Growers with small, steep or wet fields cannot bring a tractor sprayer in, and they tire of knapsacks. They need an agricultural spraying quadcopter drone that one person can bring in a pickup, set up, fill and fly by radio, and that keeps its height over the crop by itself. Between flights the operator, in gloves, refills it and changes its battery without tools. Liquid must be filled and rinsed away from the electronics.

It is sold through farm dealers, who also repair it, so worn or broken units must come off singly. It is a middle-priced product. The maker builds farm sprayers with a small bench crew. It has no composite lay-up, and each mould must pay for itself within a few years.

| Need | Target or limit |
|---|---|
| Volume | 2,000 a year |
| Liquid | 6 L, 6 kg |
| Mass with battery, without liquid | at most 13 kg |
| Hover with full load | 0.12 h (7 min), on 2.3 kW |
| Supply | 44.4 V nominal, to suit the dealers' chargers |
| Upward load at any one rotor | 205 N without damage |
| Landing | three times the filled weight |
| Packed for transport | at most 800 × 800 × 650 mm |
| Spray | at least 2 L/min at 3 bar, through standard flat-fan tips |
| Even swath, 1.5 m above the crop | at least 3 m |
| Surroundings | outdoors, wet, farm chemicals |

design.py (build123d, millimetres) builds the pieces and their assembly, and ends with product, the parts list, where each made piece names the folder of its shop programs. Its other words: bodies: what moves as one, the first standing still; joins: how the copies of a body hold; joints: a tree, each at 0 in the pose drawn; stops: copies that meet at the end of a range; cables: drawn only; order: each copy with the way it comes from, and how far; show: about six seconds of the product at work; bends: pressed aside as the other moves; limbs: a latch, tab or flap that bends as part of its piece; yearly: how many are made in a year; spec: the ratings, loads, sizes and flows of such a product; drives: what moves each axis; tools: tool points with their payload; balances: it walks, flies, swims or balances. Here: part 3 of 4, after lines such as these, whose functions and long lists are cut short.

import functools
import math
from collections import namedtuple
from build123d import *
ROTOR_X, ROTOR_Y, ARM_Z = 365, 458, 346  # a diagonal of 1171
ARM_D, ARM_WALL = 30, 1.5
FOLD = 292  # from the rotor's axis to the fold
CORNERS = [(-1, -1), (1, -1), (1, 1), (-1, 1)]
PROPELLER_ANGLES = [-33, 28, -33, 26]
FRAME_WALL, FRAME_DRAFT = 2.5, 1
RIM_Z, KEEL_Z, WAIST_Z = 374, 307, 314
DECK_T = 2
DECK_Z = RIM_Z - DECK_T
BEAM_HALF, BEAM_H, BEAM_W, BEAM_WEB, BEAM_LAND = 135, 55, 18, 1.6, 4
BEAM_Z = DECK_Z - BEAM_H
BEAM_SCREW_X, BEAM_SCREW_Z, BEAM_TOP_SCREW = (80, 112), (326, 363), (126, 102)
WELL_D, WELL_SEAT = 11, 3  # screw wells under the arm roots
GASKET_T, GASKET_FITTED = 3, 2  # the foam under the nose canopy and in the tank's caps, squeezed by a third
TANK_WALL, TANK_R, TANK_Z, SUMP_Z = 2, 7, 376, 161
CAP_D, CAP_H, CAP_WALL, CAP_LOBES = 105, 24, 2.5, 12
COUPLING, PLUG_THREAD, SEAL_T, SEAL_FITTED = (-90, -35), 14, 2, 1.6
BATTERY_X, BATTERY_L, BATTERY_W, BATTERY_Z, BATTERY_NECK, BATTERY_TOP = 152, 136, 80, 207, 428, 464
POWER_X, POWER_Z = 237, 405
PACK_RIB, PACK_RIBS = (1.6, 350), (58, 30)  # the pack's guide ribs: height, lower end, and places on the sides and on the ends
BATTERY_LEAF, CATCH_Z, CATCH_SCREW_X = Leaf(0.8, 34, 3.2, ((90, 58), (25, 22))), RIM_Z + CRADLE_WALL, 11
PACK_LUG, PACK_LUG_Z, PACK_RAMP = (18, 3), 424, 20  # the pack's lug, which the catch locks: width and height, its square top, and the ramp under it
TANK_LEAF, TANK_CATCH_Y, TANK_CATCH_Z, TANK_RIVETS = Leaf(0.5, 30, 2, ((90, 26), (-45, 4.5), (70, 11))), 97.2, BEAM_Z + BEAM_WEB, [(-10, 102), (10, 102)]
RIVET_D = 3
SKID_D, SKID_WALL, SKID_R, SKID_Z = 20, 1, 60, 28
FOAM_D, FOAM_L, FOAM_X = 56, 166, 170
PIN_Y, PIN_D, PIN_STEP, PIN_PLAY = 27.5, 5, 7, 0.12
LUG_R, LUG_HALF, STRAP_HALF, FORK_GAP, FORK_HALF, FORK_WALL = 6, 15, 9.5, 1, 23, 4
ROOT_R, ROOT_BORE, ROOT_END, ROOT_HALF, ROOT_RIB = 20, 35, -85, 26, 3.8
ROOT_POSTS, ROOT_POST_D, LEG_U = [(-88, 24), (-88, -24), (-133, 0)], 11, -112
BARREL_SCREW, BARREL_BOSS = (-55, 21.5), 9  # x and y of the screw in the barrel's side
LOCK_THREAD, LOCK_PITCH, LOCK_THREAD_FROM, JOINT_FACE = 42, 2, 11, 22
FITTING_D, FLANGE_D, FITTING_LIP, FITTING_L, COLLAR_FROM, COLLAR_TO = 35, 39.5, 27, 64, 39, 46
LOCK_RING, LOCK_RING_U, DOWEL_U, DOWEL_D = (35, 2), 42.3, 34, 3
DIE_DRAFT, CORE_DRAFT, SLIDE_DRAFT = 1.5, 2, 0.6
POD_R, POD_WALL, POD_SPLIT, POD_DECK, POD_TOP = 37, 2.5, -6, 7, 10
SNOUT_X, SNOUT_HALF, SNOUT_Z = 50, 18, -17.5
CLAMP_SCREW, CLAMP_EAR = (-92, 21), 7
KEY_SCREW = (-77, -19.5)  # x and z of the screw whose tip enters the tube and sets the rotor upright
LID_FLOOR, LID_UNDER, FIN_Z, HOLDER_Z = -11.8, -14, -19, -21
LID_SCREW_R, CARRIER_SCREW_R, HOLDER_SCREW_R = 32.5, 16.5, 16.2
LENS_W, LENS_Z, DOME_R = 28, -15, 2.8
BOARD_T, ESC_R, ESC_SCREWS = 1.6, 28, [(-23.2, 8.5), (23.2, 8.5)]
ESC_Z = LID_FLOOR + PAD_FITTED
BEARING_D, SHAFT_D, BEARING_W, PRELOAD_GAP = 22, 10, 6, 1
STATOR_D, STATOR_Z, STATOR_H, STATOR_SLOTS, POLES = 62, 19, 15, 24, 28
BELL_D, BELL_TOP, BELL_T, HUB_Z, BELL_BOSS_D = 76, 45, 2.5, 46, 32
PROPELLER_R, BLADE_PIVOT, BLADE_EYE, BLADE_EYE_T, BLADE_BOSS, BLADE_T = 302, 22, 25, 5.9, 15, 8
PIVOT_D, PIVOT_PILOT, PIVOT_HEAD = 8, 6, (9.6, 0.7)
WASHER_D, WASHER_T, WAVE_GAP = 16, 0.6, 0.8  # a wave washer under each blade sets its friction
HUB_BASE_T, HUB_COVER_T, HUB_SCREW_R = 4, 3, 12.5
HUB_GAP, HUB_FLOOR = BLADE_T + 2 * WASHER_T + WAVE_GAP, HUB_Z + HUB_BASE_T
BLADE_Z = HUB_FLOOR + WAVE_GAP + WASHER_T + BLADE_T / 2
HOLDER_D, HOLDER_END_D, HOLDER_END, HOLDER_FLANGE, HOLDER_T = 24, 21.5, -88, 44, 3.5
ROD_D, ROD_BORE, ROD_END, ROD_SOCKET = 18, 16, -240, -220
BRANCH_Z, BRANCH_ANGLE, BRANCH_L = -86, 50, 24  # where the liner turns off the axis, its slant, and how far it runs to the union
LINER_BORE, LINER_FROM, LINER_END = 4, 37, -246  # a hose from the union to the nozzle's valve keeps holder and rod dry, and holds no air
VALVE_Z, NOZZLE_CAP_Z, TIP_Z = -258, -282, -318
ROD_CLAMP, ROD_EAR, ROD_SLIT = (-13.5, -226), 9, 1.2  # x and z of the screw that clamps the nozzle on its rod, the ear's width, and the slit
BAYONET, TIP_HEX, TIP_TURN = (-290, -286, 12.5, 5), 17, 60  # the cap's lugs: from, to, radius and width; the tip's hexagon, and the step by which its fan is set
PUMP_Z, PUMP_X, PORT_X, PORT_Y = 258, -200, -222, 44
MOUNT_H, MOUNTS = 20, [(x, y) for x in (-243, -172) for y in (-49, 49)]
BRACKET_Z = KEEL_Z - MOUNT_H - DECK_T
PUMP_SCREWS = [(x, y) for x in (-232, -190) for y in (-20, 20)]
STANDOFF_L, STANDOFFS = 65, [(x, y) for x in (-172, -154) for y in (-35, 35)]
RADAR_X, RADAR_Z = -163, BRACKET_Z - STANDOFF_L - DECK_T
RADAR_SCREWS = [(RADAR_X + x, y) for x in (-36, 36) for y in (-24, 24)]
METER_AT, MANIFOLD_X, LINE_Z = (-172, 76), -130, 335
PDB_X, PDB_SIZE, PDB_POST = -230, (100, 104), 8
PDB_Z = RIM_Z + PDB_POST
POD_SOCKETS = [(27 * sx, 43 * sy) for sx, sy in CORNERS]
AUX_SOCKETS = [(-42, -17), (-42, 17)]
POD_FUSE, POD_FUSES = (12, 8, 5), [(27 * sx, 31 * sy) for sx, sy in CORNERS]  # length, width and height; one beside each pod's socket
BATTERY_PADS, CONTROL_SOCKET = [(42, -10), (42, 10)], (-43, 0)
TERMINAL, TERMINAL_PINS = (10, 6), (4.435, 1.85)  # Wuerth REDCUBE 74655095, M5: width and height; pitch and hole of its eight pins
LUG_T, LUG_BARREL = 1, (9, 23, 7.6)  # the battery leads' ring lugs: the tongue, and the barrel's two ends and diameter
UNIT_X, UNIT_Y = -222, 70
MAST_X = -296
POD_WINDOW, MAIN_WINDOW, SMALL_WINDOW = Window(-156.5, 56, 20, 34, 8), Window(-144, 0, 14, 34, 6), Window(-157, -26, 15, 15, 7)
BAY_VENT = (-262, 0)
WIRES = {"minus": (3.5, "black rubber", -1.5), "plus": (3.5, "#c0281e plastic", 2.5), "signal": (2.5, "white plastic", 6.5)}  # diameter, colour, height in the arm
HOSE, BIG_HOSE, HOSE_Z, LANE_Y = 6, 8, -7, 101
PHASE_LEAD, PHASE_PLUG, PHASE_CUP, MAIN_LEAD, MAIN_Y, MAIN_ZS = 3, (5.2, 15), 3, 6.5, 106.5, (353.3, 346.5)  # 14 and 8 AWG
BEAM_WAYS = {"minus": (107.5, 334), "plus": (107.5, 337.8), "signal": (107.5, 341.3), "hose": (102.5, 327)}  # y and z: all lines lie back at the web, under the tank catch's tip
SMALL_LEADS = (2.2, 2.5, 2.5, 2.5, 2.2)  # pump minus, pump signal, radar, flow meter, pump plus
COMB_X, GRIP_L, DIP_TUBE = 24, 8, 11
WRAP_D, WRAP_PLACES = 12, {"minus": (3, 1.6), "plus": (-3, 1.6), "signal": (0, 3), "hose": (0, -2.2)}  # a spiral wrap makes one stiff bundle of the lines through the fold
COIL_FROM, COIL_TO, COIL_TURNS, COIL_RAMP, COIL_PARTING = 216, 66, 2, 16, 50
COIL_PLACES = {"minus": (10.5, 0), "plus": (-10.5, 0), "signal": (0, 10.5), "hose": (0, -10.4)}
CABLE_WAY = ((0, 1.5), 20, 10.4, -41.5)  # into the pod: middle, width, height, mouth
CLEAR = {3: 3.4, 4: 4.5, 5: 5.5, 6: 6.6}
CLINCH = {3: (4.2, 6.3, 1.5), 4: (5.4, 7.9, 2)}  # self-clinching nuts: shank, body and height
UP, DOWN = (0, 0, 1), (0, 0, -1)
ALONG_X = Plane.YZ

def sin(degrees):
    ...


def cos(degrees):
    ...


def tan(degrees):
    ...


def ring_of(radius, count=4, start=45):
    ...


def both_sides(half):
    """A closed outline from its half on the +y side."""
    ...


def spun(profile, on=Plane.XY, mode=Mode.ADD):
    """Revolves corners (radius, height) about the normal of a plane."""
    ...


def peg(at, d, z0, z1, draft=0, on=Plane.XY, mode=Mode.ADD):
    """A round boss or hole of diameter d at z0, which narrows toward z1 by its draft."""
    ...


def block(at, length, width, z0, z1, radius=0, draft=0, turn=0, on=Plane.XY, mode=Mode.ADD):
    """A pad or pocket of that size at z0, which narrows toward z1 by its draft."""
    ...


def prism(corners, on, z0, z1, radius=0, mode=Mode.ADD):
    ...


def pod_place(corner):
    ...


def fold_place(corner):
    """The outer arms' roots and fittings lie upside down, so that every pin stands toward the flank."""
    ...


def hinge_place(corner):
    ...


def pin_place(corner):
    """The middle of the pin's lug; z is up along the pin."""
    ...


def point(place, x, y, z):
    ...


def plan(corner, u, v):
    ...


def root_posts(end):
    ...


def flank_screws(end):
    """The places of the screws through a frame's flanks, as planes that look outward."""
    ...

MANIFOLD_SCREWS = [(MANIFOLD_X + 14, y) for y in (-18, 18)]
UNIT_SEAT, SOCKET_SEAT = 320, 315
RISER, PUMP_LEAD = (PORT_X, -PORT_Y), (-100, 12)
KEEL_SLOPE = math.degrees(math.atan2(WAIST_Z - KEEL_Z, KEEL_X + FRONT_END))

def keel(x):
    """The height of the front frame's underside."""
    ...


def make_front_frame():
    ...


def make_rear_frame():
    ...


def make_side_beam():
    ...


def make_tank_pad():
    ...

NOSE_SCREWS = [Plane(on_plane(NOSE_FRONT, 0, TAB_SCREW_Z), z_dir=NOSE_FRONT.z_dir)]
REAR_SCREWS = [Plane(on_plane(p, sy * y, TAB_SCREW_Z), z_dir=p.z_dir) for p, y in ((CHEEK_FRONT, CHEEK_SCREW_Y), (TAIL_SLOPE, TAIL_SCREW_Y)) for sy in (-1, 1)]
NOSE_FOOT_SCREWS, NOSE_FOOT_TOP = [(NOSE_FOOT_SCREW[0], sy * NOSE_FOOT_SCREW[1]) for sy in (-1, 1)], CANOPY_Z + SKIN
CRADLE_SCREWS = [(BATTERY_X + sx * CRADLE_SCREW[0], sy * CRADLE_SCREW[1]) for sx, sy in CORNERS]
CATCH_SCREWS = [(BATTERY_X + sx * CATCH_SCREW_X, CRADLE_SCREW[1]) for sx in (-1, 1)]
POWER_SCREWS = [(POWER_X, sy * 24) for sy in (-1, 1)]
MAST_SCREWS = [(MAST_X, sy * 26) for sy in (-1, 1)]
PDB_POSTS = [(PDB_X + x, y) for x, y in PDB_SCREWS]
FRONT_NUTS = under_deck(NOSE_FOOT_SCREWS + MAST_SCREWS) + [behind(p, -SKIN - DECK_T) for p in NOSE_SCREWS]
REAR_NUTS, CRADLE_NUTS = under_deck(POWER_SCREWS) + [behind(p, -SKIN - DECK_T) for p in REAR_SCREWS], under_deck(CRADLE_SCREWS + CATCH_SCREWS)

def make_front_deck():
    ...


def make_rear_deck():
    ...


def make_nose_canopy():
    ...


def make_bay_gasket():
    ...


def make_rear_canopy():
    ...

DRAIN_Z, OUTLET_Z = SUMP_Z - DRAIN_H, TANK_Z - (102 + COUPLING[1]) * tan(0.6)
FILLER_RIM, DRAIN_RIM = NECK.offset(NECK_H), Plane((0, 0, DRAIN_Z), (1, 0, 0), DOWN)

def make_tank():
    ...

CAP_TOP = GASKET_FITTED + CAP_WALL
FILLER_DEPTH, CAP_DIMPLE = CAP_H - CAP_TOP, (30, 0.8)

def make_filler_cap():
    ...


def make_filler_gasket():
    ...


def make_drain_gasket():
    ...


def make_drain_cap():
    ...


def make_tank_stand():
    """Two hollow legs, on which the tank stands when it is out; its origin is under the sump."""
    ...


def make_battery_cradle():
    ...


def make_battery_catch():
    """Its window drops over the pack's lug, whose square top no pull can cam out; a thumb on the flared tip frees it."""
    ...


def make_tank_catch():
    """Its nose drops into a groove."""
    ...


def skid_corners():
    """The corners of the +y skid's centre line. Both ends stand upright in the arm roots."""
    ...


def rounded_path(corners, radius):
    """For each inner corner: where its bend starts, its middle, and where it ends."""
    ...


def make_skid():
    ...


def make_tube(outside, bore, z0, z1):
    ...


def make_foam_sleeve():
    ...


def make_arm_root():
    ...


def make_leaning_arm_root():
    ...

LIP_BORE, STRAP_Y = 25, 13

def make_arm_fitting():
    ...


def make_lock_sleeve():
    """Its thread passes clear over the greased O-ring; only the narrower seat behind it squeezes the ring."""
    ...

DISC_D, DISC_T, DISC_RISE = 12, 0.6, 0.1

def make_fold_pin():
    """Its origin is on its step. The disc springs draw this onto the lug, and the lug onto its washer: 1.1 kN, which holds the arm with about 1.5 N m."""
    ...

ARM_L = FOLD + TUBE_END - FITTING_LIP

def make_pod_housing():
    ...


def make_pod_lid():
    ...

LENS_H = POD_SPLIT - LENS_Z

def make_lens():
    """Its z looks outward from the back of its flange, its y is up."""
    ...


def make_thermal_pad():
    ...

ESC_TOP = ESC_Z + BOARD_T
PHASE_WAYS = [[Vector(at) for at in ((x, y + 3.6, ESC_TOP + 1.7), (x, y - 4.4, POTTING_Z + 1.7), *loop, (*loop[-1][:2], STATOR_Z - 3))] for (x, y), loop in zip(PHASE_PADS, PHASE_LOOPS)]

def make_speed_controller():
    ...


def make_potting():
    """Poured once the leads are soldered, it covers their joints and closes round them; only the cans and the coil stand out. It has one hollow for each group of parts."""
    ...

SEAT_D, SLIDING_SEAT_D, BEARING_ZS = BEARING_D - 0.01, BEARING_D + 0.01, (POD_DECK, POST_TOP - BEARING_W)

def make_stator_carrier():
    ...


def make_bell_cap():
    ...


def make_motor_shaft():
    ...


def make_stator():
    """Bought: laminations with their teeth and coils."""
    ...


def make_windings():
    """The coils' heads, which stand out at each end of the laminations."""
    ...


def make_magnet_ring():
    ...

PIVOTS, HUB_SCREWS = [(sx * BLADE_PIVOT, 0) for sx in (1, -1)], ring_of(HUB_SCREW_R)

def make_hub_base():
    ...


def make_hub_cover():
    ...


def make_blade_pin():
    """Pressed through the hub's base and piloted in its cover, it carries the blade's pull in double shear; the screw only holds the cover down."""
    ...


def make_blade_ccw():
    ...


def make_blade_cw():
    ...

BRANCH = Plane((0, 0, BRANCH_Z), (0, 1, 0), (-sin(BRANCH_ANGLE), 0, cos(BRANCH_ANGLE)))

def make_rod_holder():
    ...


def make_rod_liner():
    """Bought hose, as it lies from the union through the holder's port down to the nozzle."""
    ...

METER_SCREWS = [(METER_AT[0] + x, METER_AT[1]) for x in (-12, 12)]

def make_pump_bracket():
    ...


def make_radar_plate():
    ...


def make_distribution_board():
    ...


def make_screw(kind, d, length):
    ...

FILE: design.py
def hexagon(across, z0, z1, mode=Mode.ADD):
    return prism(ring_of(across / 2 / cos(30), 6, 0), Plane.XY, z0, z1, mode=mode)


def make_nut(d, across, high, collar=0):
    with BuildPart() as nut:
        hexagon(across, 0, high)
        if collar:
            peg((0, 0), across - 0.4, high, high + collar, 15)
        peg((0, 0), d, 0, high + collar, mode=Mode.SUBTRACT)
    return nut.part


def make_tapped_spacer(outside, d, length, depth):
    """Tapped at both ends."""
    with BuildPart() as spacer:
        peg((0, 0), outside, 0, length)
        for z0, z1 in ((0, depth), (length, length - depth)):
            peg((0, 0), d, z0, z1, mode=Mode.SUBTRACT)
    return spacer.part


def make_clinch_nut(d):
    shank, body, high = CLINCH[d]
    with BuildPart() as nut:
        spun([(d / 2, -0.9), (shank / 2, -0.9), (shank / 2, 0), (body / 2, 0), (body / 2, high), (d / 2, high)])
    return nut.part


def make_leg_plug():
    """Its fins are 1 mm larger than the bore, and are drawn bent back in the tube, where they hold as barbs."""
    core, fin = SKID_D / 2 - SKID_WALL - 0.6, SKID_D / 2 - SKID_WALL + 0.02
    with BuildPart() as plug:
        spun([(3, -20), (3, 0), (core, 0), *(corner for z in (-2, -7, -12, -17) for corner in ((core, z), (fin, z), (fin, z - 0.5), (core, z - 2))), (core, -20)])
    return plug.part


def make_o_ring(bore, cord):
    with BuildPart() as ring:
        Torus((bore + cord) / 2, cord / 2)
    return ring.part


def make_disc_spring():
    """As squeezed, with its rim on z = 0."""
    with BuildPart() as disc:
        spun([(2.1, DISC_RISE), (DISC_D / 2, 0), (DISC_D / 2, DISC_T), (2.1, DISC_T + DISC_RISE)])
    return disc.part


def make_rivet(d, grip):
    with BuildPart() as rivet:
        head = [(d / 2, 0), (0.87 * d, 0), (0.7 * d, 0.35 * d), (0.35 * d, 0.55 * d), (0, 0.6 * d)]
        spun([*head, *((r, -grip - z) for r, z in reversed(head))])
    return rivet.part


def make_dowel(d, length):
    with BuildPart() as dowel:
        peg((0, 0), d, 0, length)
        chamfer(dowel.edges().filter_by(GeomType.CIRCLE), 0.1 * d)
    return dowel.part


def make_arm_tube():
    """Its origin is at the fold. It comes cut to length, with two holes in one line, for the fitting's dowel and the pod's key screw."""
    with BuildPart() as tube:
        spun([(r, x) for r, x in ((ARM_D / 2 - ARM_WALL, FITTING_LIP), (ARM_D / 2, FITTING_LIP), (ARM_D / 2, FITTING_LIP + ARM_L), (ARM_D / 2 - ARM_WALL, FITTING_LIP + ARM_L))], ALONG_X)
        for x, d in ((DOWEL_U, DOWEL_D + 0.05), (FOLD + KEY_SCREW[0], 4.1)):
            peg((x, 0), d, 0, -ARM_D, mode=Mode.SUBTRACT)
    return tube.part


def make_nozzle_body():
    """With a slit socket that is clamped on the rod, a push fitting for the liner, its anti-drip valve, which points inward, and a bayonet spigot below."""
    valve, (x, z), (low, high, reach, wide), grip = Plane((0, 0, VALVE_Z), z_dir=(-1, 0, 0)), ROD_CLAMP, BAYONET, HOSE / 2 - 0.1
    with BuildPart() as body:
        spun([(0, ROD_SOCKET), (10.5, ROD_SOCKET), (10.5, ROD_END - 3), (13, ROD_END - 3), (13, ROD_END - 6), (9.5, ROD_END - 7), (9.5, NOZZLE_CAP_Z + 4), (13, NOZZLE_CAP_Z + 1), (13, NOZZLE_CAP_Z),
              (10, NOZZLE_CAP_Z), (10, NOZZLE_CAP_Z - 16), (0, NOZZLE_CAP_Z - 16)])
        block((x + 1, z), 10, 9, -ROD_EAR / 2, ROD_EAR / 2, 3, on=Plane.XZ)
        block((0, 0), wide, 2 * reach, low, high, 1)
        spun([(0, -13), (7, -13), (9.5, -10), (10.5, 12), (14, 16), (17, 18), (17, 31), (13, 35), (0, 35)], valve)
        for at in ring_of(16, 6, 0):
            peg(at, 6, 19, 30, on=valve)
        peg((0, 0), ROD_D + 0.06, ROD_SOCKET, ROD_END, mode=Mode.SUBTRACT)
        block((x, 0), 12, ROD_SLIT, ROD_SOCKET, ROD_END + 2, mode=Mode.SUBTRACT)
        peg(ROD_CLAMP, CLEAR[3], -ROD_EAR, ROD_EAR, on=Plane.XZ, mode=Mode.SUBTRACT)
        peg((0, 0), ROD_BORE - 1, ROD_END, ROD_END + 9)
        spun([(0, ROD_END + 9), (ROD_BORE / 2 - 1, ROD_END + 9), (grip, ROD_END + 4), (grip, LINER_END), (LINER_BORE / 2, LINER_END), (LINER_BORE / 2, NOZZLE_CAP_Z - 16), (0, NOZZLE_CAP_Z - 16)], mode=Mode.SUBTRACT)
    return body.part


def make_nozzle_cap():
    """A quick-fitting cap with two wings. A quarter turn takes it to its stop, and its hexagon seat holds the tip's direction."""
    z, (low, high, reach, wide) = NOZZLE_CAP_Z, BAYONET
    with BuildPart() as cap:
        spun([(10.05, z), (15, z), (17, z - 2), (17, z - 17), (12, z - 22), (10, z - 28), (6, z - 28), (6, z - 16), (10.05, z - 16)])
        for sy in (-1, 1):
            block((0, sy * 15), 4, 10, z - 17, z - 28, 1.5)
        hexagon(TIP_HEX + 0.1, z - 19, z - 16, mode=Mode.SUBTRACT)
        block((0, 0), 2 * reach + 0.6, wide + 0.4, low - 0.3, z, mode=Mode.SUBTRACT)
        block((0, 0), wide + 0.1, 2 * reach + 0.6, low - 0.3, high, mode=Mode.SUBTRACT)
        with BuildSketch(Plane.XY.offset(high)) as tracks:
            Circle(reach + 0.4)
            with Locations((0, 0)), PolarLocations(0, 2, 90):
                Rectangle(2 * reach, 2 * reach, align=(Align.MIN, Align.MIN), mode=Mode.SUBTRACT)
        extrude(tracks.sketch, low - 0.3 - high, mode=Mode.SUBTRACT)
    return cap.part


def make_spray_tip():
    """Its fan spreads along y."""
    z = NOZZLE_CAP_Z - 16
    with BuildPart() as tip:
        hexagon(TIP_HEX, z - 3, z)
        spun([(0, z - 3), (5.95, z - 3), (5.95, z - 14), (3, TIP_Z), (0, TIP_Z)])
        spun([(0, z), (LINER_BORE / 2, z), (LINER_BORE / 2, TIP_Z + 5), (0.5, TIP_Z + 3), (0.5, TIP_Z), (0, TIP_Z)], mode=Mode.SUBTRACT)
        block((0, 0), 1, 12, TIP_Z, TIP_Z + 2, mode=Mode.SUBTRACT)
    return tip.part


UNION_L, COLLAR_H = 30, 3


def make_hose_union():
    """Its collet and O-ring close on the liner."""
    grip = HOSE / 2 - 0.1
    with BuildPart() as union:
        spun([(grip, 0), (6, 0), (6, 10), (5, 12), (5, UNION_L - 12), (6, UNION_L - 10), (6, UNION_L), (3, UNION_L), (3, UNION_L - 10), (2, UNION_L - 10), (2, 10), (grip, 10)])
    return union.part


def make_collar(hose):
    """The release collar of a push fitting."""
    with BuildPart() as collar:
        spun([(hose / 2, 0), (hose / 2 + 2, 0), (hose / 2 + 2, 1), (hose * 1.1, 1), (hose * 1.1, COLLAR_H), (hose / 2, COLLAR_H)])
    return collar.part


PUMP_TOP = BRACKET_Z - PUMP_Z


def make_pump():
    """Its origin is on the motor's axis, at the head's back. The inlet looks to +y, the outlet's elbow upward."""
    port = PORT_X - PUMP_X
    with BuildPart() as pump:
        spun([(0, 0), (23, 0), (23, 68), (20, 77), (13, 82), (0, 82)], ALONG_X)
        block((0, -1), 50, 50, 0, -40, 6, on=ALONG_X)
        block((0, -1), 46, 46, -40, -50, 6, 5, on=ALONG_X)
        for at in ring_of(24):
            peg((at[0], at[1] - 1), 6, -49, -52, on=ALONG_X)
        block((-11, 0), 54, 52, PUMP_TOP - 8, PUMP_TOP, 4)
        peg((port, 0), 16, -PORT_Y, PORT_Y + 8, on=Plane.XZ)
        peg((port, -PORT_Y), 15, 0, 15)
        peg((port, -PORT_Y), 8, 5, 15, mode=Mode.SUBTRACT)
        peg((port, 0), 8, -PORT_Y, 12 - PORT_Y, on=Plane.XZ, mode=Mode.SUBTRACT)
        for x, y in PUMP_SCREWS:
            peg((x - PUMP_X, y), 4, PUMP_TOP, PUMP_TOP - 7.5, mode=Mode.SUBTRACT)
        spun([(0, -24), (4, -24), (4, 20), (15.3, 20), (15.3, 60.3), (4, 60.3), (4, 70), (0, 70)], ALONG_X, Mode.SUBTRACT)
    return pump.part


def make_pump_rotor():
    with BuildPart() as rotor:
        spun([(0, -23.9), (3.97, -23.9), (3.97, 20.3), (15, 20.3), (15, 60), (3.97, 60), (3.97, 69.9), (0, 69.9)], ALONG_X)
    return rotor.part


def make_radar():
    with BuildPart() as radar:
        block((0, 0), 86, 62, 0, -6, 6)
        block((0, 0), 94, 66, -6, -14, 6)
        block((0, 0), 73, 58, -14, -31, 6, 5)
        fillet(radar.edges().group_by(Axis.Z)[0], 3)
        for y in (-18, 18):  # the knobs at its ends
            peg((y, -10), 7, -50, 50, on=ALONG_X)
        for x, y in RADAR_SCREWS:
            peg((x - RADAR_X, y), 3, 0, -6, mode=Mode.SUBTRACT)
    return radar.part


def make_unit(length, width, high):
    """A cased electronic unit."""
    with BuildPart() as unit:
        block((0, 0), length, width, 0, high, 3)
        chamfer(unit.edges().group_by(Axis.Z)[-1], 1)
    return unit.part


def make_antenna():
    with BuildPart() as antenna:
        block((0, 0), 12, 62, 0, 2, 4)
        spun([(0, 2), (3, 2), (3, 30), (20, 30), (20, 37), (15, 42), (0, 42)])
        for _, y in MAST_SCREWS:
            peg((0, y), CLEAR[3], 0, 2, mode=Mode.SUBTRACT)
    return antenna.part


def make_flow_meter():
    """It hangs in the suction line, level with the pump's inlet; its origin is on its ports' axis."""
    with BuildPart() as meter:
        block((0, 0), 32, 10, PUMP_TOP, PUMP_TOP - 7, 3)
        block((0, 0), 12, 10, PUMP_TOP, 0)
        peg((0, 0), 28, -11, 11)
        peg((0, 0), 13, -24, 24, on=ALONG_X)
        peg((0, 0), 8, -24, 24, on=ALONG_X, mode=Mode.SUBTRACT)
        for x, _ in METER_SCREWS:
            peg((x - METER_AT[0], 0), 3, PUMP_TOP, PUMP_TOP - 6, mode=Mode.SUBTRACT)
    return meter.part


MANIFOLD_HALF, OUTLET_ZS = 56, (327, 339)


def make_manifold():
    with BuildPart() as manifold:
        block((0, 0), 16, 2 * MANIFOLD_HALF, 0, 26, 3)
        block((12, 0), 14, 46, 0, 2, 3)
        for z in OUTLET_ZS:
            peg((0, z - UNIT_SEAT), 6, -MANIFOLD_HALF, MANIFOLD_HALF, on=Plane.XZ, mode=Mode.SUBTRACT)
        peg((RISER[1], LINE_Z - UNIT_SEAT), 8, -8, 2, on=ALONG_X, mode=Mode.SUBTRACT)
        peg((0, RISER[1]), 6, 7, 19, mode=Mode.SUBTRACT)
        for x, y in MANIFOLD_SCREWS:
            peg((x - MANIFOLD_X, y), 3.2, 0, 2, mode=Mode.SUBTRACT)
    return manifold.part


SOCKET_TOP, SOCKET_END, FILTER_TOP, FILTER_END, ELBOW_Z, BLEED_Z = 352, 264, 248, 214, 195, 284
PLUG_END, PLUG_FLANGE, PLUG_TOP = 335, OUTLET_Z + TANK_WALL + SEAL_FITTED, TANK_Z + 16


def make_tank_socket():
    """The frame's half of the self-sealing coupling, with a bleed port; z is the height above the floor."""
    with BuildPart() as socket:
        spun([(5, SOCKET_TOP - 3), (7.4, SOCKET_TOP), (8, SOCKET_TOP), (8, SOCKET_SEAT), (11, SOCKET_SEAT), (11, 305), (8.5, 303), (8.5, 274), (10, 273), (10, SOCKET_END), (5, SOCKET_END),
              (5, SOCKET_END + 12), (3, SOCKET_END + 12), (3, PLUG_END - 2), (5, PLUG_END - 2)])
        peg((-12, BLEED_Z), 13, -8, 10, on=Plane.XZ)
    return socket.part


def make_line_filter():
    with BuildPart() as body:
        spun([(3, SOCKET_END + 12), (5, SOCKET_END + 12), (5, FILTER_TOP + 12), (8, FILTER_TOP + 10), (8, FILTER_TOP), (4, FILTER_TOP), (4, FILTER_TOP - COLLAR_H), (9, FILTER_TOP - COLLAR_H), (9, FILTER_END + COLLAR_H),
              (4, FILTER_END + COLLAR_H), (4, ELBOW_Z + 7), (3, ELBOW_Z + 7)])
    return body.part


def make_elbow():
    with BuildPart() as elbow:
        peg((0, 0), 16, 0, FILTER_END - ELBOW_Z - 0.4)
        Sphere(8)
        peg((0, 0), 15, 0, -22, on=Plane.XZ)
        peg((0, 0), 8, 7, FILTER_END - ELBOW_Z, mode=Mode.SUBTRACT)
        peg((0, 0), 6, -2, 7, mode=Mode.SUBTRACT)
        peg((0, 0), 8, 0, -22, on=Plane.XZ, mode=Mode.SUBTRACT)
    return elbow.part

def make_tank_plug():
    """The tank's half of the coupling. It goes in through the filler neck, and its nut draws its flange onto a gasket on the tank's floor."""
    r = PLUG_THREAD / 2
    with BuildPart() as plug:
        spun([(2.8, PLUG_END), (3.2, PLUG_END), (4.95, PLUG_END + 4), (4.95, SOCKET_TOP + 3), (r, SOCKET_TOP + 6), (r, PLUG_FLANGE), (11, PLUG_FLANGE), (11, PLUG_FLANGE + 2.5),
              (4, PLUG_FLANGE + 3), (4, PLUG_TOP), (2.8, PLUG_TOP)])
    return plug.part


def make_grommet(bore, hole, lip, low, under, over, high):
    """Its groove lies between under and over."""
    with BuildPart() as grommet:
        spun([(bore / 2, low), (lip / 2, low), (lip / 2, under), (hole / 2, under), (hole / 2, over), (lip / 2, over), (lip / 2 - 1, high), (bore / 2, high)])
    return grommet.part


def make_strainer():
    with BuildPart() as strainer:
        spun([(11, -1.2), (14.5, -1.2), (14.5, 0), (12.45, 0), (12.45, TANK_WALL + 0.4), (12.9, TANK_WALL + 0.4), (12, 6), (12, 34), (4, 36), (4, 44), (3, 44), (3, 35), (11, 33)])
        for k in range(3):
            block((0, 0), 30, 5, 9, 31, turn=60 * k, mode=Mode.SUBTRACT)
    return strainer.part


def make_breather():
    with BuildPart() as breather:
        seat = CAP_DIMPLE[1] - CAP_WALL
        spun([(1, seat - 2), (2.6, seat - 2), (3.35, seat), (2.95, seat), (2.95, 0), (7, 0), (6.5, 1.5), (1, 1.5)])
    return breather.part


def make_pod_grommet():
    """It lines the way from the arm into the pod."""
    at, length, width, x = CABLE_WAY
    with BuildPart() as grommet:
        block(at, length + 1.4, width + 1.4, x - 1, x, 4, on=ALONG_X)
        block(at, length + 0.2, width + 0.2, x, x + 5, 3, CORE_DRAFT, on=ALONG_X)
        block((0, 2), 16, 3.6, x - 1, x + 5, 1.7, on=ALONG_X, mode=Mode.SUBTRACT)
    return grommet.part


def make_cable_clamp():
    """A rubber plug, wedged 0.75 a side into the arm root's tapered bore and kept by the barrel's screw. It grips the bundle, so that a fold draws the slack out of the arm."""
    with BuildPart() as clamp:
        peg((0, 0), ROOT_BORE, BARREL_SCREW[0] + GRIP_L / 2, BARREL_SCREW[0] - GRIP_L / 2, SLIDE_DRAFT, ALONG_X)
        peg((0, 0), WRAP_D, 0, ROOT_END, on=ALONG_X, mode=Mode.SUBTRACT)
    return clamp.part


def make_cable_bush():
    """It keeps the bundle on the arm's axis, 6 mm from the strap and the joint's faces, and lets it slide. A flat on its flange turns its slit away from the strap."""
    r, lip, bore = LIP_BORE / 2, FITTING_LIP - JOINT_FACE, WRAP_D / 2 + 1
    outside = [(r + 1.5, -1), (r + 1.5, 0), (r - 0.4, 0), (r - 0.4, lip + 0.1), (r + 0.5, lip + 0.1), (r + 0.5, lip + 0.7), (r - 0.5, lip + 2.5)]
    with BuildPart() as bush:
        spun([(x, JOINT_FACE + u) for x, u in (*outside, (r - 1.5, lip + 2.5), (bore + 1.5, lip + 0.8), (bore, lip - 0.8), (bore, 2), (bore + 1.5, 0), (r - 1.5, -1))], ALONG_X)
        block((-r, 0), 2 * r, 6, JOINT_FACE - 1, FITTING_LIP + 3, on=ALONG_X, mode=Mode.SUBTRACT)
        block((STRAP_Y + 0.9, 0), 2, 2 * r, JOINT_FACE - 1, JOINT_FACE, on=ALONG_X, mode=Mode.SUBTRACT)
    return bush.part


def make_cable_comb():
    """Stuck between a beam's flanges, on each side of the tank catch, it keeps the lines at the web."""
    sizes = {"hose": HOSE, **{name: d for name, (d, _, _) in WIRES.items()}}
    with BuildPart() as comb:
        block((0, LANE_Y + 1.5), 5, 10, BEAM_Z + BEAM_WEB, DECK_Z - BEAM_LAND)
        for d, at in [*((sizes[name], at) for name, at in BEAM_WAYS.items()), *((MAIN_LEAD + 0.2, (MAIN_Y, z)) for z in MAIN_ZS)]:
            peg(at, d, -3, 3, on=ALONG_X, mode=Mode.SUBTRACT)
    return comb.part


def pod_lead_hole(n, end):
    """Where lead n of a front (-1) or rear (1) arm passes its seal, from the window's middle."""
    return 4.5 * end, 5 * (n - 1) - 6 * end


POD_SEAL_HOLES = [(pod_lead_hole(n, end), d) for n, (d, _, _) in enumerate(WIRES.values()) for end in (-1, 1)]
MAIN_SEAL_HOLES = [((0, y), MAIN_LEAD) for _, y in BATTERY_PADS]
SMALL_SEAL_HOLES = list(zip(ring_of(3.6, 5, 216), SMALL_LEADS))


def make_lead_seal(window, holes):
    """Its origin is in the middle of the deck's thickness."""
    with BuildPart() as seal:
        block((0, 0), window.length, window.width, -DECK_T / 2, DECK_T / 2, window.radius)
        for way in (-1, 1):
            block((0, 0), window.length + 3, window.width + 3, way * DECK_T / 2, way * (DECK_T / 2 + 1), window.radius + 1.5)
        for at, d in holes:
            peg(at, d, -DECK_T, DECK_T, mode=Mode.SUBTRACT)
    return seal.part


def make_bay_vent():
    """Its membrane lets the barometer breathe and keeps water out."""
    with BuildPart() as vent:
        spun([(1.5, 2), (2.6, 2), (3.4, 0), (2.95, 0), (2.95, -DECK_T), (6, -DECK_T), (5.5, -DECK_T - 2), (0, -DECK_T - 2), (0, -DECK_T - 1), (1.5, -DECK_T - 1)])
    return vent.part


def make_phase_plug():
    """A mated pair of bullets in their sleeve, with a solder cup at each end."""
    d, length = PHASE_PLUG
    with BuildPart() as plug:
        peg((0, 0), d, -length / 2, length / 2)
        for way in (-1, 1):
            peg((0, 0), PHASE_LEAD, way * length / 2, way * (length / 2 - PHASE_CUP), mode=Mode.SUBTRACT)
    return plug.part


def make_terminal():
    """Its pins are not drawn."""
    wide, high = TERMINAL
    with BuildPart() as terminal:
        block((0, 0), wide, wide, 0, high, 0.5)
        peg((0, 0), 5, 0, high, mode=Mode.SUBTRACT)
    return terminal.part


def make_pod_fuse():
    """Its two end caps are soldered to the board."""
    length, width, high = POD_FUSE
    with BuildPart() as fuse:
        block((0, 0), length - 4, width - 0.6, 0.3, high - 0.3)
        for way in (-1, 1):
            block((way * (length / 2 - 1.5), 0), 3, width, 0, high, 0.5)
    return fuse.part


def make_ring_lug():
    start, end, d = LUG_BARREL
    with BuildPart() as lug:
        peg((0, 0), 10.5, 0, LUG_T)
        block((start / 2 + 1, 0), start + 2, d, 0, LUG_T)
        peg((0, d / 2), d, start, end, on=ALONG_X)
        peg((0, d / 2), MAIN_LEAD, start + 3, end, on=ALONG_X, mode=Mode.SUBTRACT)
        peg((0, 0), 5.3, 0, LUG_T, mode=Mode.SUBTRACT)
    return lug.part


def make_battery():
    with BuildPart() as pack:
        block((BATTERY_X, 0), BATTERY_L, BATTERY_W, BATTERY_Z, BATTERY_NECK, 4)
        chamfer(pack.edges().group_by(Axis.Z)[0], 2)
        high, low = PACK_RIB
        for sx, sy in CORNERS:  # they fill the cradle's draft at its mouth, before the plug meets its socket
            for at, way in (((sx * PACK_RIBS[0], sy * BATTERY_W / 2), (0, sy, 0)), ((sx * BATTERY_L / 2, sy * PACK_RIBS[1]), (sx, 0, 0))):
                prism([(0, low - 12), (high, low), (high, CATCH_Z + 4), (0, CATCH_Z + 8)], Plane((BATTERY_X + at[0], at[1], 0), way, Vector(way).cross(Vector(UP))), -3, 3)
        (wide, proud), side = PACK_LUG, BATTERY_W / 2
        prism([(side, PACK_LUG_Z - proud / tan(PACK_RAMP)), (side + proud, PACK_LUG_Z), (side, PACK_LUG_Z)], ALONG_X, BATTERY_X - wide / 2, BATTERY_X + wide / 2)
    return pack.part


POWER_PLUG, POWER_FLOAT = (12, 30), 1


def make_battery_head():
    """It holds the plug, and the handle, which bridges a well for the fingers."""
    with BuildPart() as head:
        block((BATTERY_X, 0), BATTERY_L, BATTERY_W, BATTERY_NECK, BATTERY_TOP, 4)
        chamfer(head.edges().group_by(Axis.Z)[-1], 2)
        block((BATTERY_X + 4, 0), 92, 84, BATTERY_TOP - 7, BATTERY_TOP, mode=Mode.SUBTRACT)
        block((BATTERY_X + 4, 0), 92, 68, BATTERY_TOP - 30, BATTERY_TOP, 6, mode=Mode.SUBTRACT)
        block((BATTERY_X + 4, 0), 100, 14, BATTERY_TOP - 4, BATTERY_TOP + 2, 2)
        for x in range(-24, 25, 16):  # scallops for the fingers
            peg((BATTERY_X + 4 + x, BATTERY_TOP - 15), 26, -7, 7, on=Plane.XZ, mode=Mode.SUBTRACT)
        for sy in (-1, 1):  # the seam of the plug's end
            block((BATTERY_X + 52, sy * BATTERY_W / 2), 1.2, 1.6, BATTERY_NECK, BATTERY_TOP, mode=Mode.SUBTRACT)
        prism([(215, 420), (POWER_X + 7, 420), (POWER_X + 7, 440), (POWER_X - 1, 451), (215, 453)], Plane.XZ, -16, 16, 4)
        block((POWER_X, 0), *POWER_PLUG, 421, POWER_Z - 12, 3)
        block((POWER_X, 0), *POWER_PLUG, POWER_Z - 12, POWER_Z - 15, 3, 30)
        add(make_battery(), mode=Mode.SUBTRACT)
    return head.part


def make_power_socket():
    """Its contacts float in the shell, so that the cradle bears the battery, and not the plug."""
    top, (length, width) = POWER_Z - RIM_Z, (size + 2 * POWER_FLOAT for size in POWER_PLUG)
    with BuildPart() as socket:
        block((0, 0), 14, 58, 0, 2, 3)
        block((0, 0), length + 4, width + 4, 0, top, 5)
        block((0, 0), length, width, top, top - 16, 3, mode=Mode.SUBTRACT)
        block((0, 0), length + 2.6, width + 2.6, top, top - 2.5, 4, 30, mode=Mode.SUBTRACT)
        for _, y in POWER_SCREWS:
            peg((0, y), CLEAR[3], 0, 2, mode=Mode.SUBTRACT)
    return socket.part


XT60, XT30 = (15.6, 8.2, 15, 23), (10.2, 5.2, 10, 16)  # length, width, the socket's height, the mated height


def keyed(length, width):
    """The chamfered end is minus, and looks to -x, as pad 1 does on the board."""
    cut = width / 3
    return both_sides([(length / 2, width / 2), (cut - length / 2, width / 2), (-length / 2, width / 2 - cut)])


def make_socket(length, width, high, mated):
    with BuildPart() as socket:
        prism(keyed(length, width), Plane.XY, 0, high / 2)
        prism(keyed(length - 1.6, width - 1.6), Plane.XY, high / 2, high)
    return socket.part


def make_plug(length, width, high, mated):
    with BuildPart() as plug:
        prism(keyed(length, width), Plane.XY, high / 2, mated)
        prism(keyed(length - 1.64, width - 1.64), Plane.XY, high / 2, high, mode=Mode.SUBTRACT)
    return plug.part


# ---------------------------------------------------------------- places
PODS, FOLDS, HINGES, PINS = ([place(c) for c in CORNERS] for place in (pod_place, fold_place, hinge_place, pin_place))
ROOTS = ["Leaning arm root-1", "Arm root-1", "Leaning arm root-2", "Arm root-2"]
ROTORS = [Pos(sx * ROTOR_X, sy * ROTOR_Y, ARM_Z) * Rot(0, 0, angle) for (sx, sy), angle in zip(CORNERS, PROPELLER_ANGLES)]
BLADES = [[rotor * Rot(0, 0, turn) * Pos(BLADE_PIVOT, 0, BLADE_Z) for turn in (0, 180)] for rotor in ROTORS]
ALL_BLADES = [place for pair in BLADES for place in pair]
FLIP, LAID = Rot(180, 0, 0), Rot(0, 90, 0)
SKID_Y = skid_corners()[2].Y
CAP_PLACE, UNION_PLACE = FILLER_RIM.location, BRANCH.offset(BRANCH_L + COLLAR_H).location
BRANCH_WAYS = [Plane(pod * UNION_PLACE).z_dir for pod in PODS]
PUMP_PLACE, PDB_PLACE, PDB_TOP = Pos(PUMP_X, 0, PUMP_Z), Pos(PDB_X, 0, PDB_Z), PDB_Z + BOARD_T
CONTROLLER, POWER_MODULE, RECEIVER = (64, 44, 17), (44, 30, 12), (40, 25, 10)
HUB_TOP = HUB_FLOOR + HUB_GAP + HUB_COVER_T
BEAM_TOP_SCREWS = [(sx * BEAM_TOP_SCREW[0], sy * BEAM_TOP_SCREW[1]) for sx, sy in CORNERS]
TERMINALS, LUG_Z = [(PDB_X + x, y) for x, y in BATTERY_PADS], PDB_TOP + TERMINAL[1]
PHASE_PLUGS = [Plane((out[2] + back[0]) / 2, z_dir=back[0] - out[2]).location for way in PHASE_WAYS for out, back in [rounded_path(way, 3.1 * PHASE_LEAD)[-2:]]]
TIPS = [pod * Rot(0, 0, -TIP_TURN * sx * sy) for pod, (sx, sy) in zip(PODS, CORNERS)]  # one step of the hexagon lays each fan within 2 degrees of square to the flight
ROD_SCREW = Plane((ROD_CLAMP[0], -ROD_EAR / 2, ROD_CLAMP[1]), (0, 0, 1), (0, -1, 0)).location
ALL_POSTS, ALL_LEGS = root_posts(-1) + root_posts(1), [plan(c, LEG_U, 0) for c in CORNERS]

if __name__ == "__main__":
    beam, pad, skid, foam = make_side_beam(), make_tank_pad(), make_skid(), make_foam_sleeve()
    root, leaning_root, fitting, sleeve, pin, tube = make_arm_root(), make_leaning_arm_root(), make_arm_fitting(), make_lock_sleeve(), make_fold_pin(), make_arm_tube()
    fold_washer, disc, dowel, lock_ring = make_tube(12, PIN_D + 0.2, 0, FORK_GAP), make_disc_spring(), make_dowel(DOWEL_D, 6), make_o_ring(*LOCK_RING)
    tank_catch, rivet = make_tank_catch(), make_rivet(RIVET_D, BEAM_WEB + TANK_LEAF.t)
    terminal, ring_lug, phase_plug, pod_fuse = make_terminal(), make_ring_lug(), make_phase_plug(), make_pod_fuse()
    potting, preload_spring = make_potting(), make_tube(BEARING_D - 0.2, 19, BEARING_ZS[1] - PRELOAD_GAP, BEARING_ZS[1])
    housing, lid, lens, thermal_pad, controller = make_pod_housing(), make_pod_lid(), make_lens(), make_thermal_pad(), make_speed_controller()
    carrier, stator, windings, magnets, bell, shaft = make_stator_carrier(), make_stator(), make_windings(), make_magnet_ring(), make_bell_cap(), make_motor_shaft()
    inner_ring, outer_ring, thrust_washer = make_tube(13.8, SHAFT_D, 0, BEARING_W), make_tube(BEARING_D, 14, 0, BEARING_W), make_tube(13.5, 4.3, -1.5, 0)
    bearing_spacer, cable_clamp, cable_bush, pod_grommet = make_tube(13, SHAFT_D + 0.2, BEARING_ZS[0] + BEARING_W, BEARING_ZS[1]), make_cable_clamp(), make_cable_bush(), make_pod_grommet()
    hub_base, hub_cover, hub_spacer = make_hub_base(), make_hub_cover(), make_tube(5, 3.2, 0, HUB_GAP)
    blade_pin, washer, wave_washer = make_blade_pin(), make_tube(WASHER_D, PIVOT_D + 0.2, 0, WASHER_T), make_tube(WASHER_D, 8.4, 0, WAVE_GAP)
    holder, rod, nozzle, nozzle_cap, tip = make_rod_holder(), make_tube(ROD_D, ROD_BORE, ROD_END, HOLDER_END), make_nozzle_body(), make_nozzle_cap(), make_spray_tip()
    liner, union, small_collar, collar = make_rod_liner(), make_hose_union(), make_collar(6), make_collar(8)
    leg_plug, mount, standoff = make_leg_plug(), make_tapped_spacer(12, 3, MOUNT_H, 6), make_tapped_spacer(6, 3, STANDOFF_L, 8)
    deck_nut, cradle_nut, post, pod_seal, comb = make_clinch_nut(3), make_clinch_nut(4), make_tube(CLINCH[3][0], 3, 0, DECK_T + PDB_POST), make_lead_seal(POD_WINDOW, POD_SEAL_HOLES), make_cable_comb()
    m3x6, m3x8, m3x22, m4x6, m4x8, m5x8, m5x10, m6x16 = (make_screw("button", *size) for size in ((3, 6), (3, 8), (3, 22), (4, 6), (4, 8), (5, 8), (5, 10), (6, 16)))
    cap_m3x8, cap_m3x14, cap_m4x14 = (make_screw("cap", *size) for size in ((3, 8), (3, 14), (4, 14)))
    sunk_m3x8, tapping, lock_nut, small_lock_nut = make_screw("sunk", 3, 8), make_screw("pan", 2.9, 9.5), make_nut(4, 7, 3.2, 1.8), make_nut(3, 5.5, 2.4, 1.6)
    xt60_socket, xt60_plug, xt30_socket, xt30_plug = make_socket(*XT60), make_plug(*XT60), make_socket(*XT30), make_plug(*XT30)
    assembly = Compound(children=[
        Location() * make_front_frame(),  # Front frame-1
        Location() * make_rear_frame(),  # Rear frame-1
        *[Rot(0, 0, turn) * beam for turn in (180, 0)],  # Side beam
        *[p.location * m4x8 for end in (-1, 1) for p in flank_screws(end)],  # Flank screw, thread lock
        Location() * make_front_deck(),  # Front deck-1
        Location() * make_rear_deck(),  # Rear deck-1
        *[p.location * deck_nut for p in FRONT_NUTS + REAR_NUTS],  # Deck nut
        *[p.location * cradle_nut for p in CRADLE_NUTS],  # Cradle nut
        *[Pos(POD_WINDOW.x, sy * POD_WINDOW.y, DECK_Z + DECK_T / 2) * Rot(90 - 90 * sy, 0, 0) * pod_seal for sy in (-1, 1)],  # Pod lead seal
        Pos(*MAIN_WINDOW[:2], DECK_Z + DECK_T / 2) * make_lead_seal(MAIN_WINDOW, MAIN_SEAL_HOLES),  # Battery lead seal-1
        Pos(*SMALL_WINDOW[:2], DECK_Z + DECK_T / 2) * make_lead_seal(SMALL_WINDOW, SMALL_SEAL_HOLES),  # Small lead seal-1
        Pos(*BAY_VENT, RIM_Z) * make_bay_vent(),  # Bay vent-1
        Pos(0, 0, RIM_Z) * make_bay_gasket(),  # Bay gasket-1
        *[Rot(0, 0, turn) * Pos(sx * COMB_X, 0, 0) * comb for turn in (180, 0) for sx in (-1, 1)],  # Cable comb
        *[Pos(*at, RIM_Z) * m4x6 for at in BEAM_TOP_SCREWS],  # Beam screw, thread lock
        *[Pos(0, sy * 103, DECK_Z) * pad for sy in (-1, 1)],  # Tank pad
        *[Pos(0, sy * TANK_CATCH_Y, TANK_CATCH_Z) * Rot(0, 0, -90 * sy) * tank_catch for sy in (-1, 1)],  # Tank catch
        *[Pos(x, sy * y, TANK_CATCH_Z + TANK_LEAF.t) * rivet for sy in (-1, 1) for x, y in TANK_RIVETS],  # Catch rivet
        *[place * leaning_root for place in FOLDS[::2]],  # Leaning arm root
        *[place * root for place in FOLDS[1::2]],  # Arm root
        *[place * Pos(*BARREL_SCREW, 0) * Rot(-90, 0, 0) * m4x6 for place in FOLDS],  # Barrel screw, nylon patch
        *[Pos(*at, RIM_Z) * m5x10 for at in ALL_POSTS],  # Upper root screw, thread lock
        *[Pos(*at, ARM_Z - ROOT_HALF - WELL_SEAT) * FLIP * m5x10 for at in ALL_POSTS],  # Lower root screw, thread lock
        *[Rot(0, 0, turn) * skid for turn in (180, 0)],  # Skid
        *[Pos(sx * FOAM_X, sy * SKID_Y, SKID_Z) * LAID * foam for sx, sy in CORNERS],  # Foam sleeve
        *[Pos(*at, DECK_Z) * leg_plug for at in ALL_LEGS],  # Leg plug
        *[Pos(*at, RIM_Z) * m6x16 for at in ALL_LEGS],  # Leg screw, nylon patch
        Location() * make_nose_canopy(),  # Nose canopy-1
        *[p.location * m3x6 for p in NOSE_SCREWS],  # Nose screw, nylon patch
        *[Pos(*at, NOSE_FOOT_TOP) * m3x8 for at in NOSE_FOOT_SCREWS],  # Bulkhead screw, nylon patch
        Location() * make_rear_canopy(),  # Rear canopy-1
        *[p.location * m3x6 for p in REAR_SCREWS],  # Canopy screw, nylon patch
        Location() * make_battery_cradle(),  # Battery cradle-1
        *[Pos(*at, CATCH_Z) * m4x8 for at in CRADLE_SCREWS],  # Cradle screw, thread lock
        Location() * make_battery_catch(),  # Battery catch-1
        *[Pos(*at, CATCH_Z + BATTERY_LEAF.t) * m4x8 for at in CATCH_SCREWS],  # Catch screw, thread lock
        Location() * make_battery(),  # Battery-1
        Location() * make_battery_head(),  # Battery head-1
        Pos(POWER_X, 0, RIM_Z) * make_power_socket(),  # Power socket-1
        *[Pos(*at, RIM_Z + 2) * m3x6 for at in POWER_SCREWS + MAST_SCREWS],  # Deck screw, nylon patch
        Location() * make_tank(),  # Tank-1
        CAP_PLACE * make_filler_cap(),  # Filler cap-1
        CAP_PLACE * Pos(0, 0, GASKET_FITTED - GASKET_T) * make_filler_gasket(),  # Filler gasket-1
        CAP_PLACE * Pos(0, 0, CAP_TOP - CAP_DIMPLE[1]) * make_breather(),  # Breather-1
        Pos(0, 0, SUMP_Z) * make_tank_stand(),  # Tank stand-1
        Pos(0, 0, DRAIN_Z) * make_strainer(),  # Strainer-1
        DRAIN_RIM.location * Pos(0, 0, GASKET_FITTED - GASKET_T) * make_drain_gasket(),  # Drain gasket-1
        DRAIN_RIM.location * make_drain_cap(),  # Drain cap-1
        Pos(*COUPLING, PLUG_FLANGE) * make_tube(22, PLUG_THREAD, -SEAL_T, 0),  # Plug gasket-1
        Pos(*COUPLING, OUTLET_Z - 0.1) * FLIP * make_nut(PLUG_THREAD, 19, 5),  # Plug nut-1
        Pos(*COUPLING, 0) * make_tank_plug(),  # Tank plug-1
        Pos(*COUPLING, 0) * make_tank_socket(),  # Tank socket-1
        Pos(*COUPLING, SOCKET_SEAT + 3) * make_nut(16, 21, 5),  # Socket nut-1
        Pos(COUPLING[0] - 12, COUPLING[1] - 10, BLEED_Z) * Rot(90, 0, 0) * small_collar,  # Bleed collar-1
        Pos(*COUPLING, 0) * make_line_filter(),  # Line filter-1
        *[Pos(*COUPLING, z) * collar for z in (FILTER_TOP - COLLAR_H, FILTER_END)],  # Filter collar
        Pos(*COUPLING, ELBOW_Z) * make_elbow(),  # Elbow-1
        *[Pos(*at, KEEL_Z - MOUNT_H) * mount for at in MOUNTS],  # Pump mount
        *[Pos(*at, KEEL_Z + FRAME_WALL) * m3x6 for at in MOUNTS],  # Upper mount screw, thread lock
        *[Pos(*at, BRACKET_Z) * FLIP * m3x6 for at in MOUNTS],  # Lower mount screw, thread lock
        Location() * make_pump_bracket(),  # Pump bracket-1
        Pos(*RISER, BRACKET_Z) * make_grommet(9, 14, 18, -1.5, 0, DECK_T, 3.5),  # Hose grommet-1
        PUMP_PLACE * make_pump(),  # Pump-1
        PUMP_PLACE * make_pump_rotor(),  # Pump rotor-1
        *[place * collar for place in (Pos(PORT_X, -PORT_Y, PUMP_Z + 15), Pos(PORT_X, PORT_Y, PUMP_Z) * Rot(-90, 0, 0))],  # Pump collar
        *[Pos(*at, BRACKET_Z + DECK_T) * m4x8 for at in PUMP_SCREWS],  # Pump screw, nylon patch
        *[Pos(*at, RADAR_Z + DECK_T) * standoff for at in STANDOFFS],  # Radar standoff
        *[Pos(*at, BRACKET_Z + DECK_T) * m3x6 for at in STANDOFFS],  # Upper standoff screw, thread lock
        *[Pos(*at, RADAR_Z) * FLIP * m3x6 for at in STANDOFFS],  # Lower standoff screw, thread lock
        Location() * make_radar_plate(),  # Radar plate-1
        Pos(RADAR_X, 0, RADAR_Z) * make_radar(),  # Radar-1
        *[Pos(*at, RADAR_Z + DECK_T) * m3x6 for at in RADAR_SCREWS],  # Radar screw, nylon patch
        Pos(*METER_AT, PUMP_Z) * make_flow_meter(),  # Flow meter-1
        *[Pos(*at, BRACKET_Z + DECK_T) * m3x6 for at in METER_SCREWS],  # Meter screw, nylon patch
        Pos(MANIFOLD_X, 0, UNIT_SEAT) * make_manifold(),  # Manifold-1
        *[Pos(*at, UNIT_SEAT + 2) * tapping for at in MANIFOLD_SCREWS],  # Tapping screw
        Pos(*PUMP_LEAD, keel(PUMP_LEAD[0])) * Rot(0, -KEEL_SLOPE, 0) * make_grommet(10, 13.7, 18, -1.5, 0, FRAME_WALL, 4),  # Grommet-1
        *[Pos(*at, DECK_Z) * post for at in PDB_POSTS],  # Board post
        PDB_PLACE * make_distribution_board(),  # Distribution board-1
        *[Pos(*at, PDB_TOP) * m3x6 for at in PDB_POSTS],  # Board screw, thread lock
        *[Pos(*at, PDB_TOP) * terminal for at in TERMINALS],  # Battery terminal
        *[Pos(*at, LUG_Z) * ring_lug for at in TERMINALS],  # Ring lug
        *[Pos(*at, LUG_Z + LUG_T) * m5x8 for at in TERMINALS],  # Terminal screw, nylon patch
        *[PDB_PLACE * Pos(*at, BOARD_T) * xt60_socket for at in POD_SOCKETS],  # Pod socket
        *[PDB_PLACE * Pos(*at, BOARD_T) * xt60_plug for at in POD_SOCKETS],  # Pod plug
        *[PDB_PLACE * Pos(*at, BOARD_T) * pod_fuse for at in POD_FUSES],  # Pod fuse
        *[PDB_PLACE * Pos(*at, BOARD_T) * Rot(0, 0, 90) * xt30_socket for at in AUX_SOCKETS],  # Aux socket
        *[PDB_PLACE * Pos(*at, BOARD_T) * Rot(0, 0, 90) * xt30_plug for at in AUX_SOCKETS],  # Aux plug
        Pos(PDB_X, 0, PDB_TOP) * make_unit(*CONTROLLER),  # Flight controller-1
        Pos(UNIT_X, UNIT_Y, RIM_Z) * make_unit(*POWER_MODULE),  # Power module-1
        Pos(UNIT_X, -UNIT_Y, RIM_Z) * make_unit(*RECEIVER),  # Receiver-1
        Pos(MAST_X, 0, RIM_Z) * make_antenna(),  # Satellite antenna-1
        *[place * fitting for place in HINGES],  # Arm fitting
        *[place * LAID * sleeve for place in HINGES],  # Lock sleeve
        *[place * Pos(LOCK_RING_U, 0, 0) * LAID * lock_ring for place in HINGES],  # Lock O-ring
        *[place * Pos(0, 0, LUG_HALF) * pin for place in PINS],  # Fold pin
        *[place * Pos(0, 0, -LUG_HALF) * FLIP * fold_washer for place in PINS],  # Fold washer
        *[place * Pos(0, 0, -FORK_HALF - z) * FLIP * disc for place in PINS for z in (0, DISC_T)],  # Disc spring
        *[place * Pos(0, 0, -FORK_HALF - 2 * DISC_T - DISC_RISE) * FLIP * lock_nut for place in PINS],  # Pin nut
        *[pod * Pos(-FOLD, 0, 0) * tube for pod in PODS],  # Arm tube
        *[pod * Pos(DOWEL_U - FOLD, 0, -FITTING_D / 2 - 1) * dowel for pod in PODS],  # Tube dowel
        *[pod * Pos(-FOLD, 0, 0) * cable_clamp for pod in PODS],  # Cable clamp
        *[place * cable_bush for place in FOLDS],  # Cable bush
        *[pod * housing for pod in PODS],  # Pod housing
        *[pod * pod_grommet for pod in PODS],  # Pod grommet
        *[pod * Pos(CLAMP_SCREW[0], sy * CLAMP_SCREW[1], CLAMP_EAR) * cap_m4x14 for pod in PODS for sy in (-1, 1)],  # Clamp screw, thread lock
        *[pod * Pos(KEY_SCREW[0], 0, KEY_SCREW[1]) * FLIP * m4x6 for pod in PODS],  # Key screw, thread lock
        *[pod * carrier for pod in PODS],  # Stator carrier
        *[pod * Pos(*at, POD_DECK) * FLIP * cap_m3x8 for pod in PODS for at in ring_of(CARRIER_SCREW_R)],  # Carrier screw, thread lock
        *[pod * stator for pod in PODS],  # Stator
        *[pod * place * windings for pod in PODS for place in (Pos(0, 0, STATOR_Z) * FLIP, Pos(0, 0, STATOR_Z + STATOR_H))],  # Windings
        *[pod * Pos(0, 0, z) * outer_ring for pod in PODS for z in BEARING_ZS],  # Bearing outer ring
        *[pod * Pos(0, 0, z) * inner_ring for pod in PODS for z in BEARING_ZS],  # Bearing inner ring
        *[pod * preload_spring for pod in PODS],  # Preload spring
        *[rotor * bearing_spacer for rotor in ROTORS],  # Bearing spacer
        *[rotor * magnets for rotor in ROTORS],  # Magnet ring
        *[rotor * bell for rotor in ROTORS],  # Bell cap
        *[rotor * shaft for rotor in ROTORS],  # Motor shaft
        *[rotor * Pos(0, 0, POD_DECK) * thrust_washer for rotor in ROTORS],  # Thrust washer
        *[rotor * Pos(0, 0, POD_DECK - 1.5) * FLIP * m4x8 for rotor in ROTORS],  # Shaft screw, thread lock
        *[pod * lid for pod in PODS],  # Pod lid
        *[pod * Pos(*at, LID_UNDER) * FLIP * cap_m3x14 for pod in PODS for at in ring_of(LID_SCREW_R)],  # Lid screw, thread lock
        *[pod * Pos(0, ESC_SCREWS[0][1], LID_FLOOR) * thermal_pad for pod in PODS],  # Thermal pad
        *[pod * Pos(0, 0, ESC_Z) * controller for pod in PODS],  # Speed controller
        *[pod * Pos(*at, ESC_TOP) * m3x6 for pod in PODS for at in ESC_SCREWS],  # Controller screw, thread lock
        *[pod * potting for pod in PODS],  # Potting
        *[pod * place * phase_plug for pod in PODS for place in PHASE_PLUGS],  # Phase plug
        *[pod * Pos(SNOUT_X - POD_WALL, 0, LENS_Z + LENS_H / 2) * ALONG_X.location * lens for pod in PODS],  # Lens
        *[rotor * Pos(0, 0, HUB_Z) * hub_base for rotor in ROTORS],  # Hub base

        *[rotor * Pos(0, 0, HUB_TOP - HUB_COVER_T) * hub_cover for rotor in ROTORS],  # Hub cover
        *[rotor * Pos(*at, HUB_FLOOR) * hub_spacer for rotor in ROTORS for at in HUB_SCREWS],  # Hub spacer
        *[rotor * Pos(*at, HUB_TOP) * m3x22 for rotor in ROTORS for at in HUB_SCREWS],  # Hub screw, thread lock
        *[rotor * Pos(*at, HUB_Z) * blade_pin for rotor in ROTORS for at in PIVOTS],  # Blade pin
        *[rotor * Pos(*at, HUB_FLOOR) * wave_washer for rotor in ROTORS for at in PIVOTS],  # Wave washer
        *[place * Pos(0, 0, z) * washer for place in ALL_BLADES for z in (-BLADE_T / 2 - WASHER_T, BLADE_T / 2)],  # Blade washer
        *[rotor * Pos(*at, HUB_TOP) * m4x6 for rotor in ROTORS for at in PIVOTS],  # Blade screw, thread lock
        *[place * make_blade_cw() for place in BLADES[0] + BLADES[2]],  # Blade CW
        *[place * make_blade_ccw() for place in BLADES[1] + BLADES[3]],  # Blade CCW
        *[pod * holder for pod in PODS],  # Rod holder
        *[pod * Pos(*at, HOLDER_Z - HOLDER_T - 0.15) * FLIP * sunk_m3x8 for pod in PODS for at in ring_of(HOLDER_SCREW_R)],  # Holder screw, thread lock
        *[pod * rod for pod in PODS],  # Drop rod
        *[pod * liner for pod in PODS],  # Rod liner
        *[pod * nozzle for pod in PODS],  # Nozzle body
        *[pod * ROD_SCREW * cap_m3x14 for pod in PODS],  # Nozzle screw
        *[pod * ROD_SCREW * Pos(0, 0, -ROD_EAR) * FLIP * small_lock_nut for pod in PODS],  # Nozzle nut
        *[place * tip for place in TIPS],  # Spray tip
        *[pod * nozzle_cap for pod in PODS],  # Nozzle cap
        *[pod * UNION_PLACE * union for pod in PODS],  # Hose union
        *[pod * UNION_PLACE * place * small_collar for pod in PODS for place in (FLIP, Pos(0, 0, UNION_L))],  # Union collar
    ])

# ---------------------------------------------------------------- cables and hoses
def way_along(d, *runs):
    """Points and headings along corners, rounded to three diameters. A run is a body's name and its corners."""
    bodies, corners = zip(*((run[0], Vector(at)) for run in runs for at in run[1:]))
    way = lambda k: (corners[k + 1] - corners[k]).normalized()
    through = [(bodies[0], corners[0], way(0))]
    for k, (start, _, end) in enumerate(rounded_path(corners, 3.1 * d), 1):
        through += [(bodies[k], start, way(k - 1)), (bodies[k], end, way(k))]
    return [*through, (bodies[-1], corners[-1], way(len(corners) - 2))]


def cable(d, finish, through):
    kept = [through[0], *(b for a, b in zip(through, through[1:]) if (b[1] - a[1]).length > 0.5)]
    return {"d": d, "finish": finish, "through": [[body, [round(v, 1) for v in at], [round(v, 3) for v in heading]] for body, at, heading in kept]}


def lead(d, finish, *runs):
    return cable(d, finish, way_along(d, *runs))


def coiled(name, z, run):
    """A line's y and z so far along the coil. The four lines part, wind round the tube's axis together, and close up into the wrap."""
    length = COIL_FROM - COIL_TO
    near = min(run, length - run)
    wound = (near**2 / (2 * COIL_RAMP) if near < COIL_RAMP else near - COIL_RAMP / 2) / (length - COIL_RAMP)
    parted = sin(90 * min(near / COIL_PARTING, 1)) ** 2
    across = (Vector(0, 0, z) if near == run else Vector(0, *WRAP_PLACES[name])) * (1 - parted) + Vector(0, *COIL_PLACES[name]) * parted
    return tuple(across.rotate(Axis.X, 360 * COIL_TURNS * (wound if near == run else 1 - wound)))[1:]


def in_arm(k, u, v, z):
    """u runs outward from the fold, and v toward the flank."""
    return point(PODS[k], u - FOLD, CORNERS[k][0] * CORNERS[k][1] * v, z)
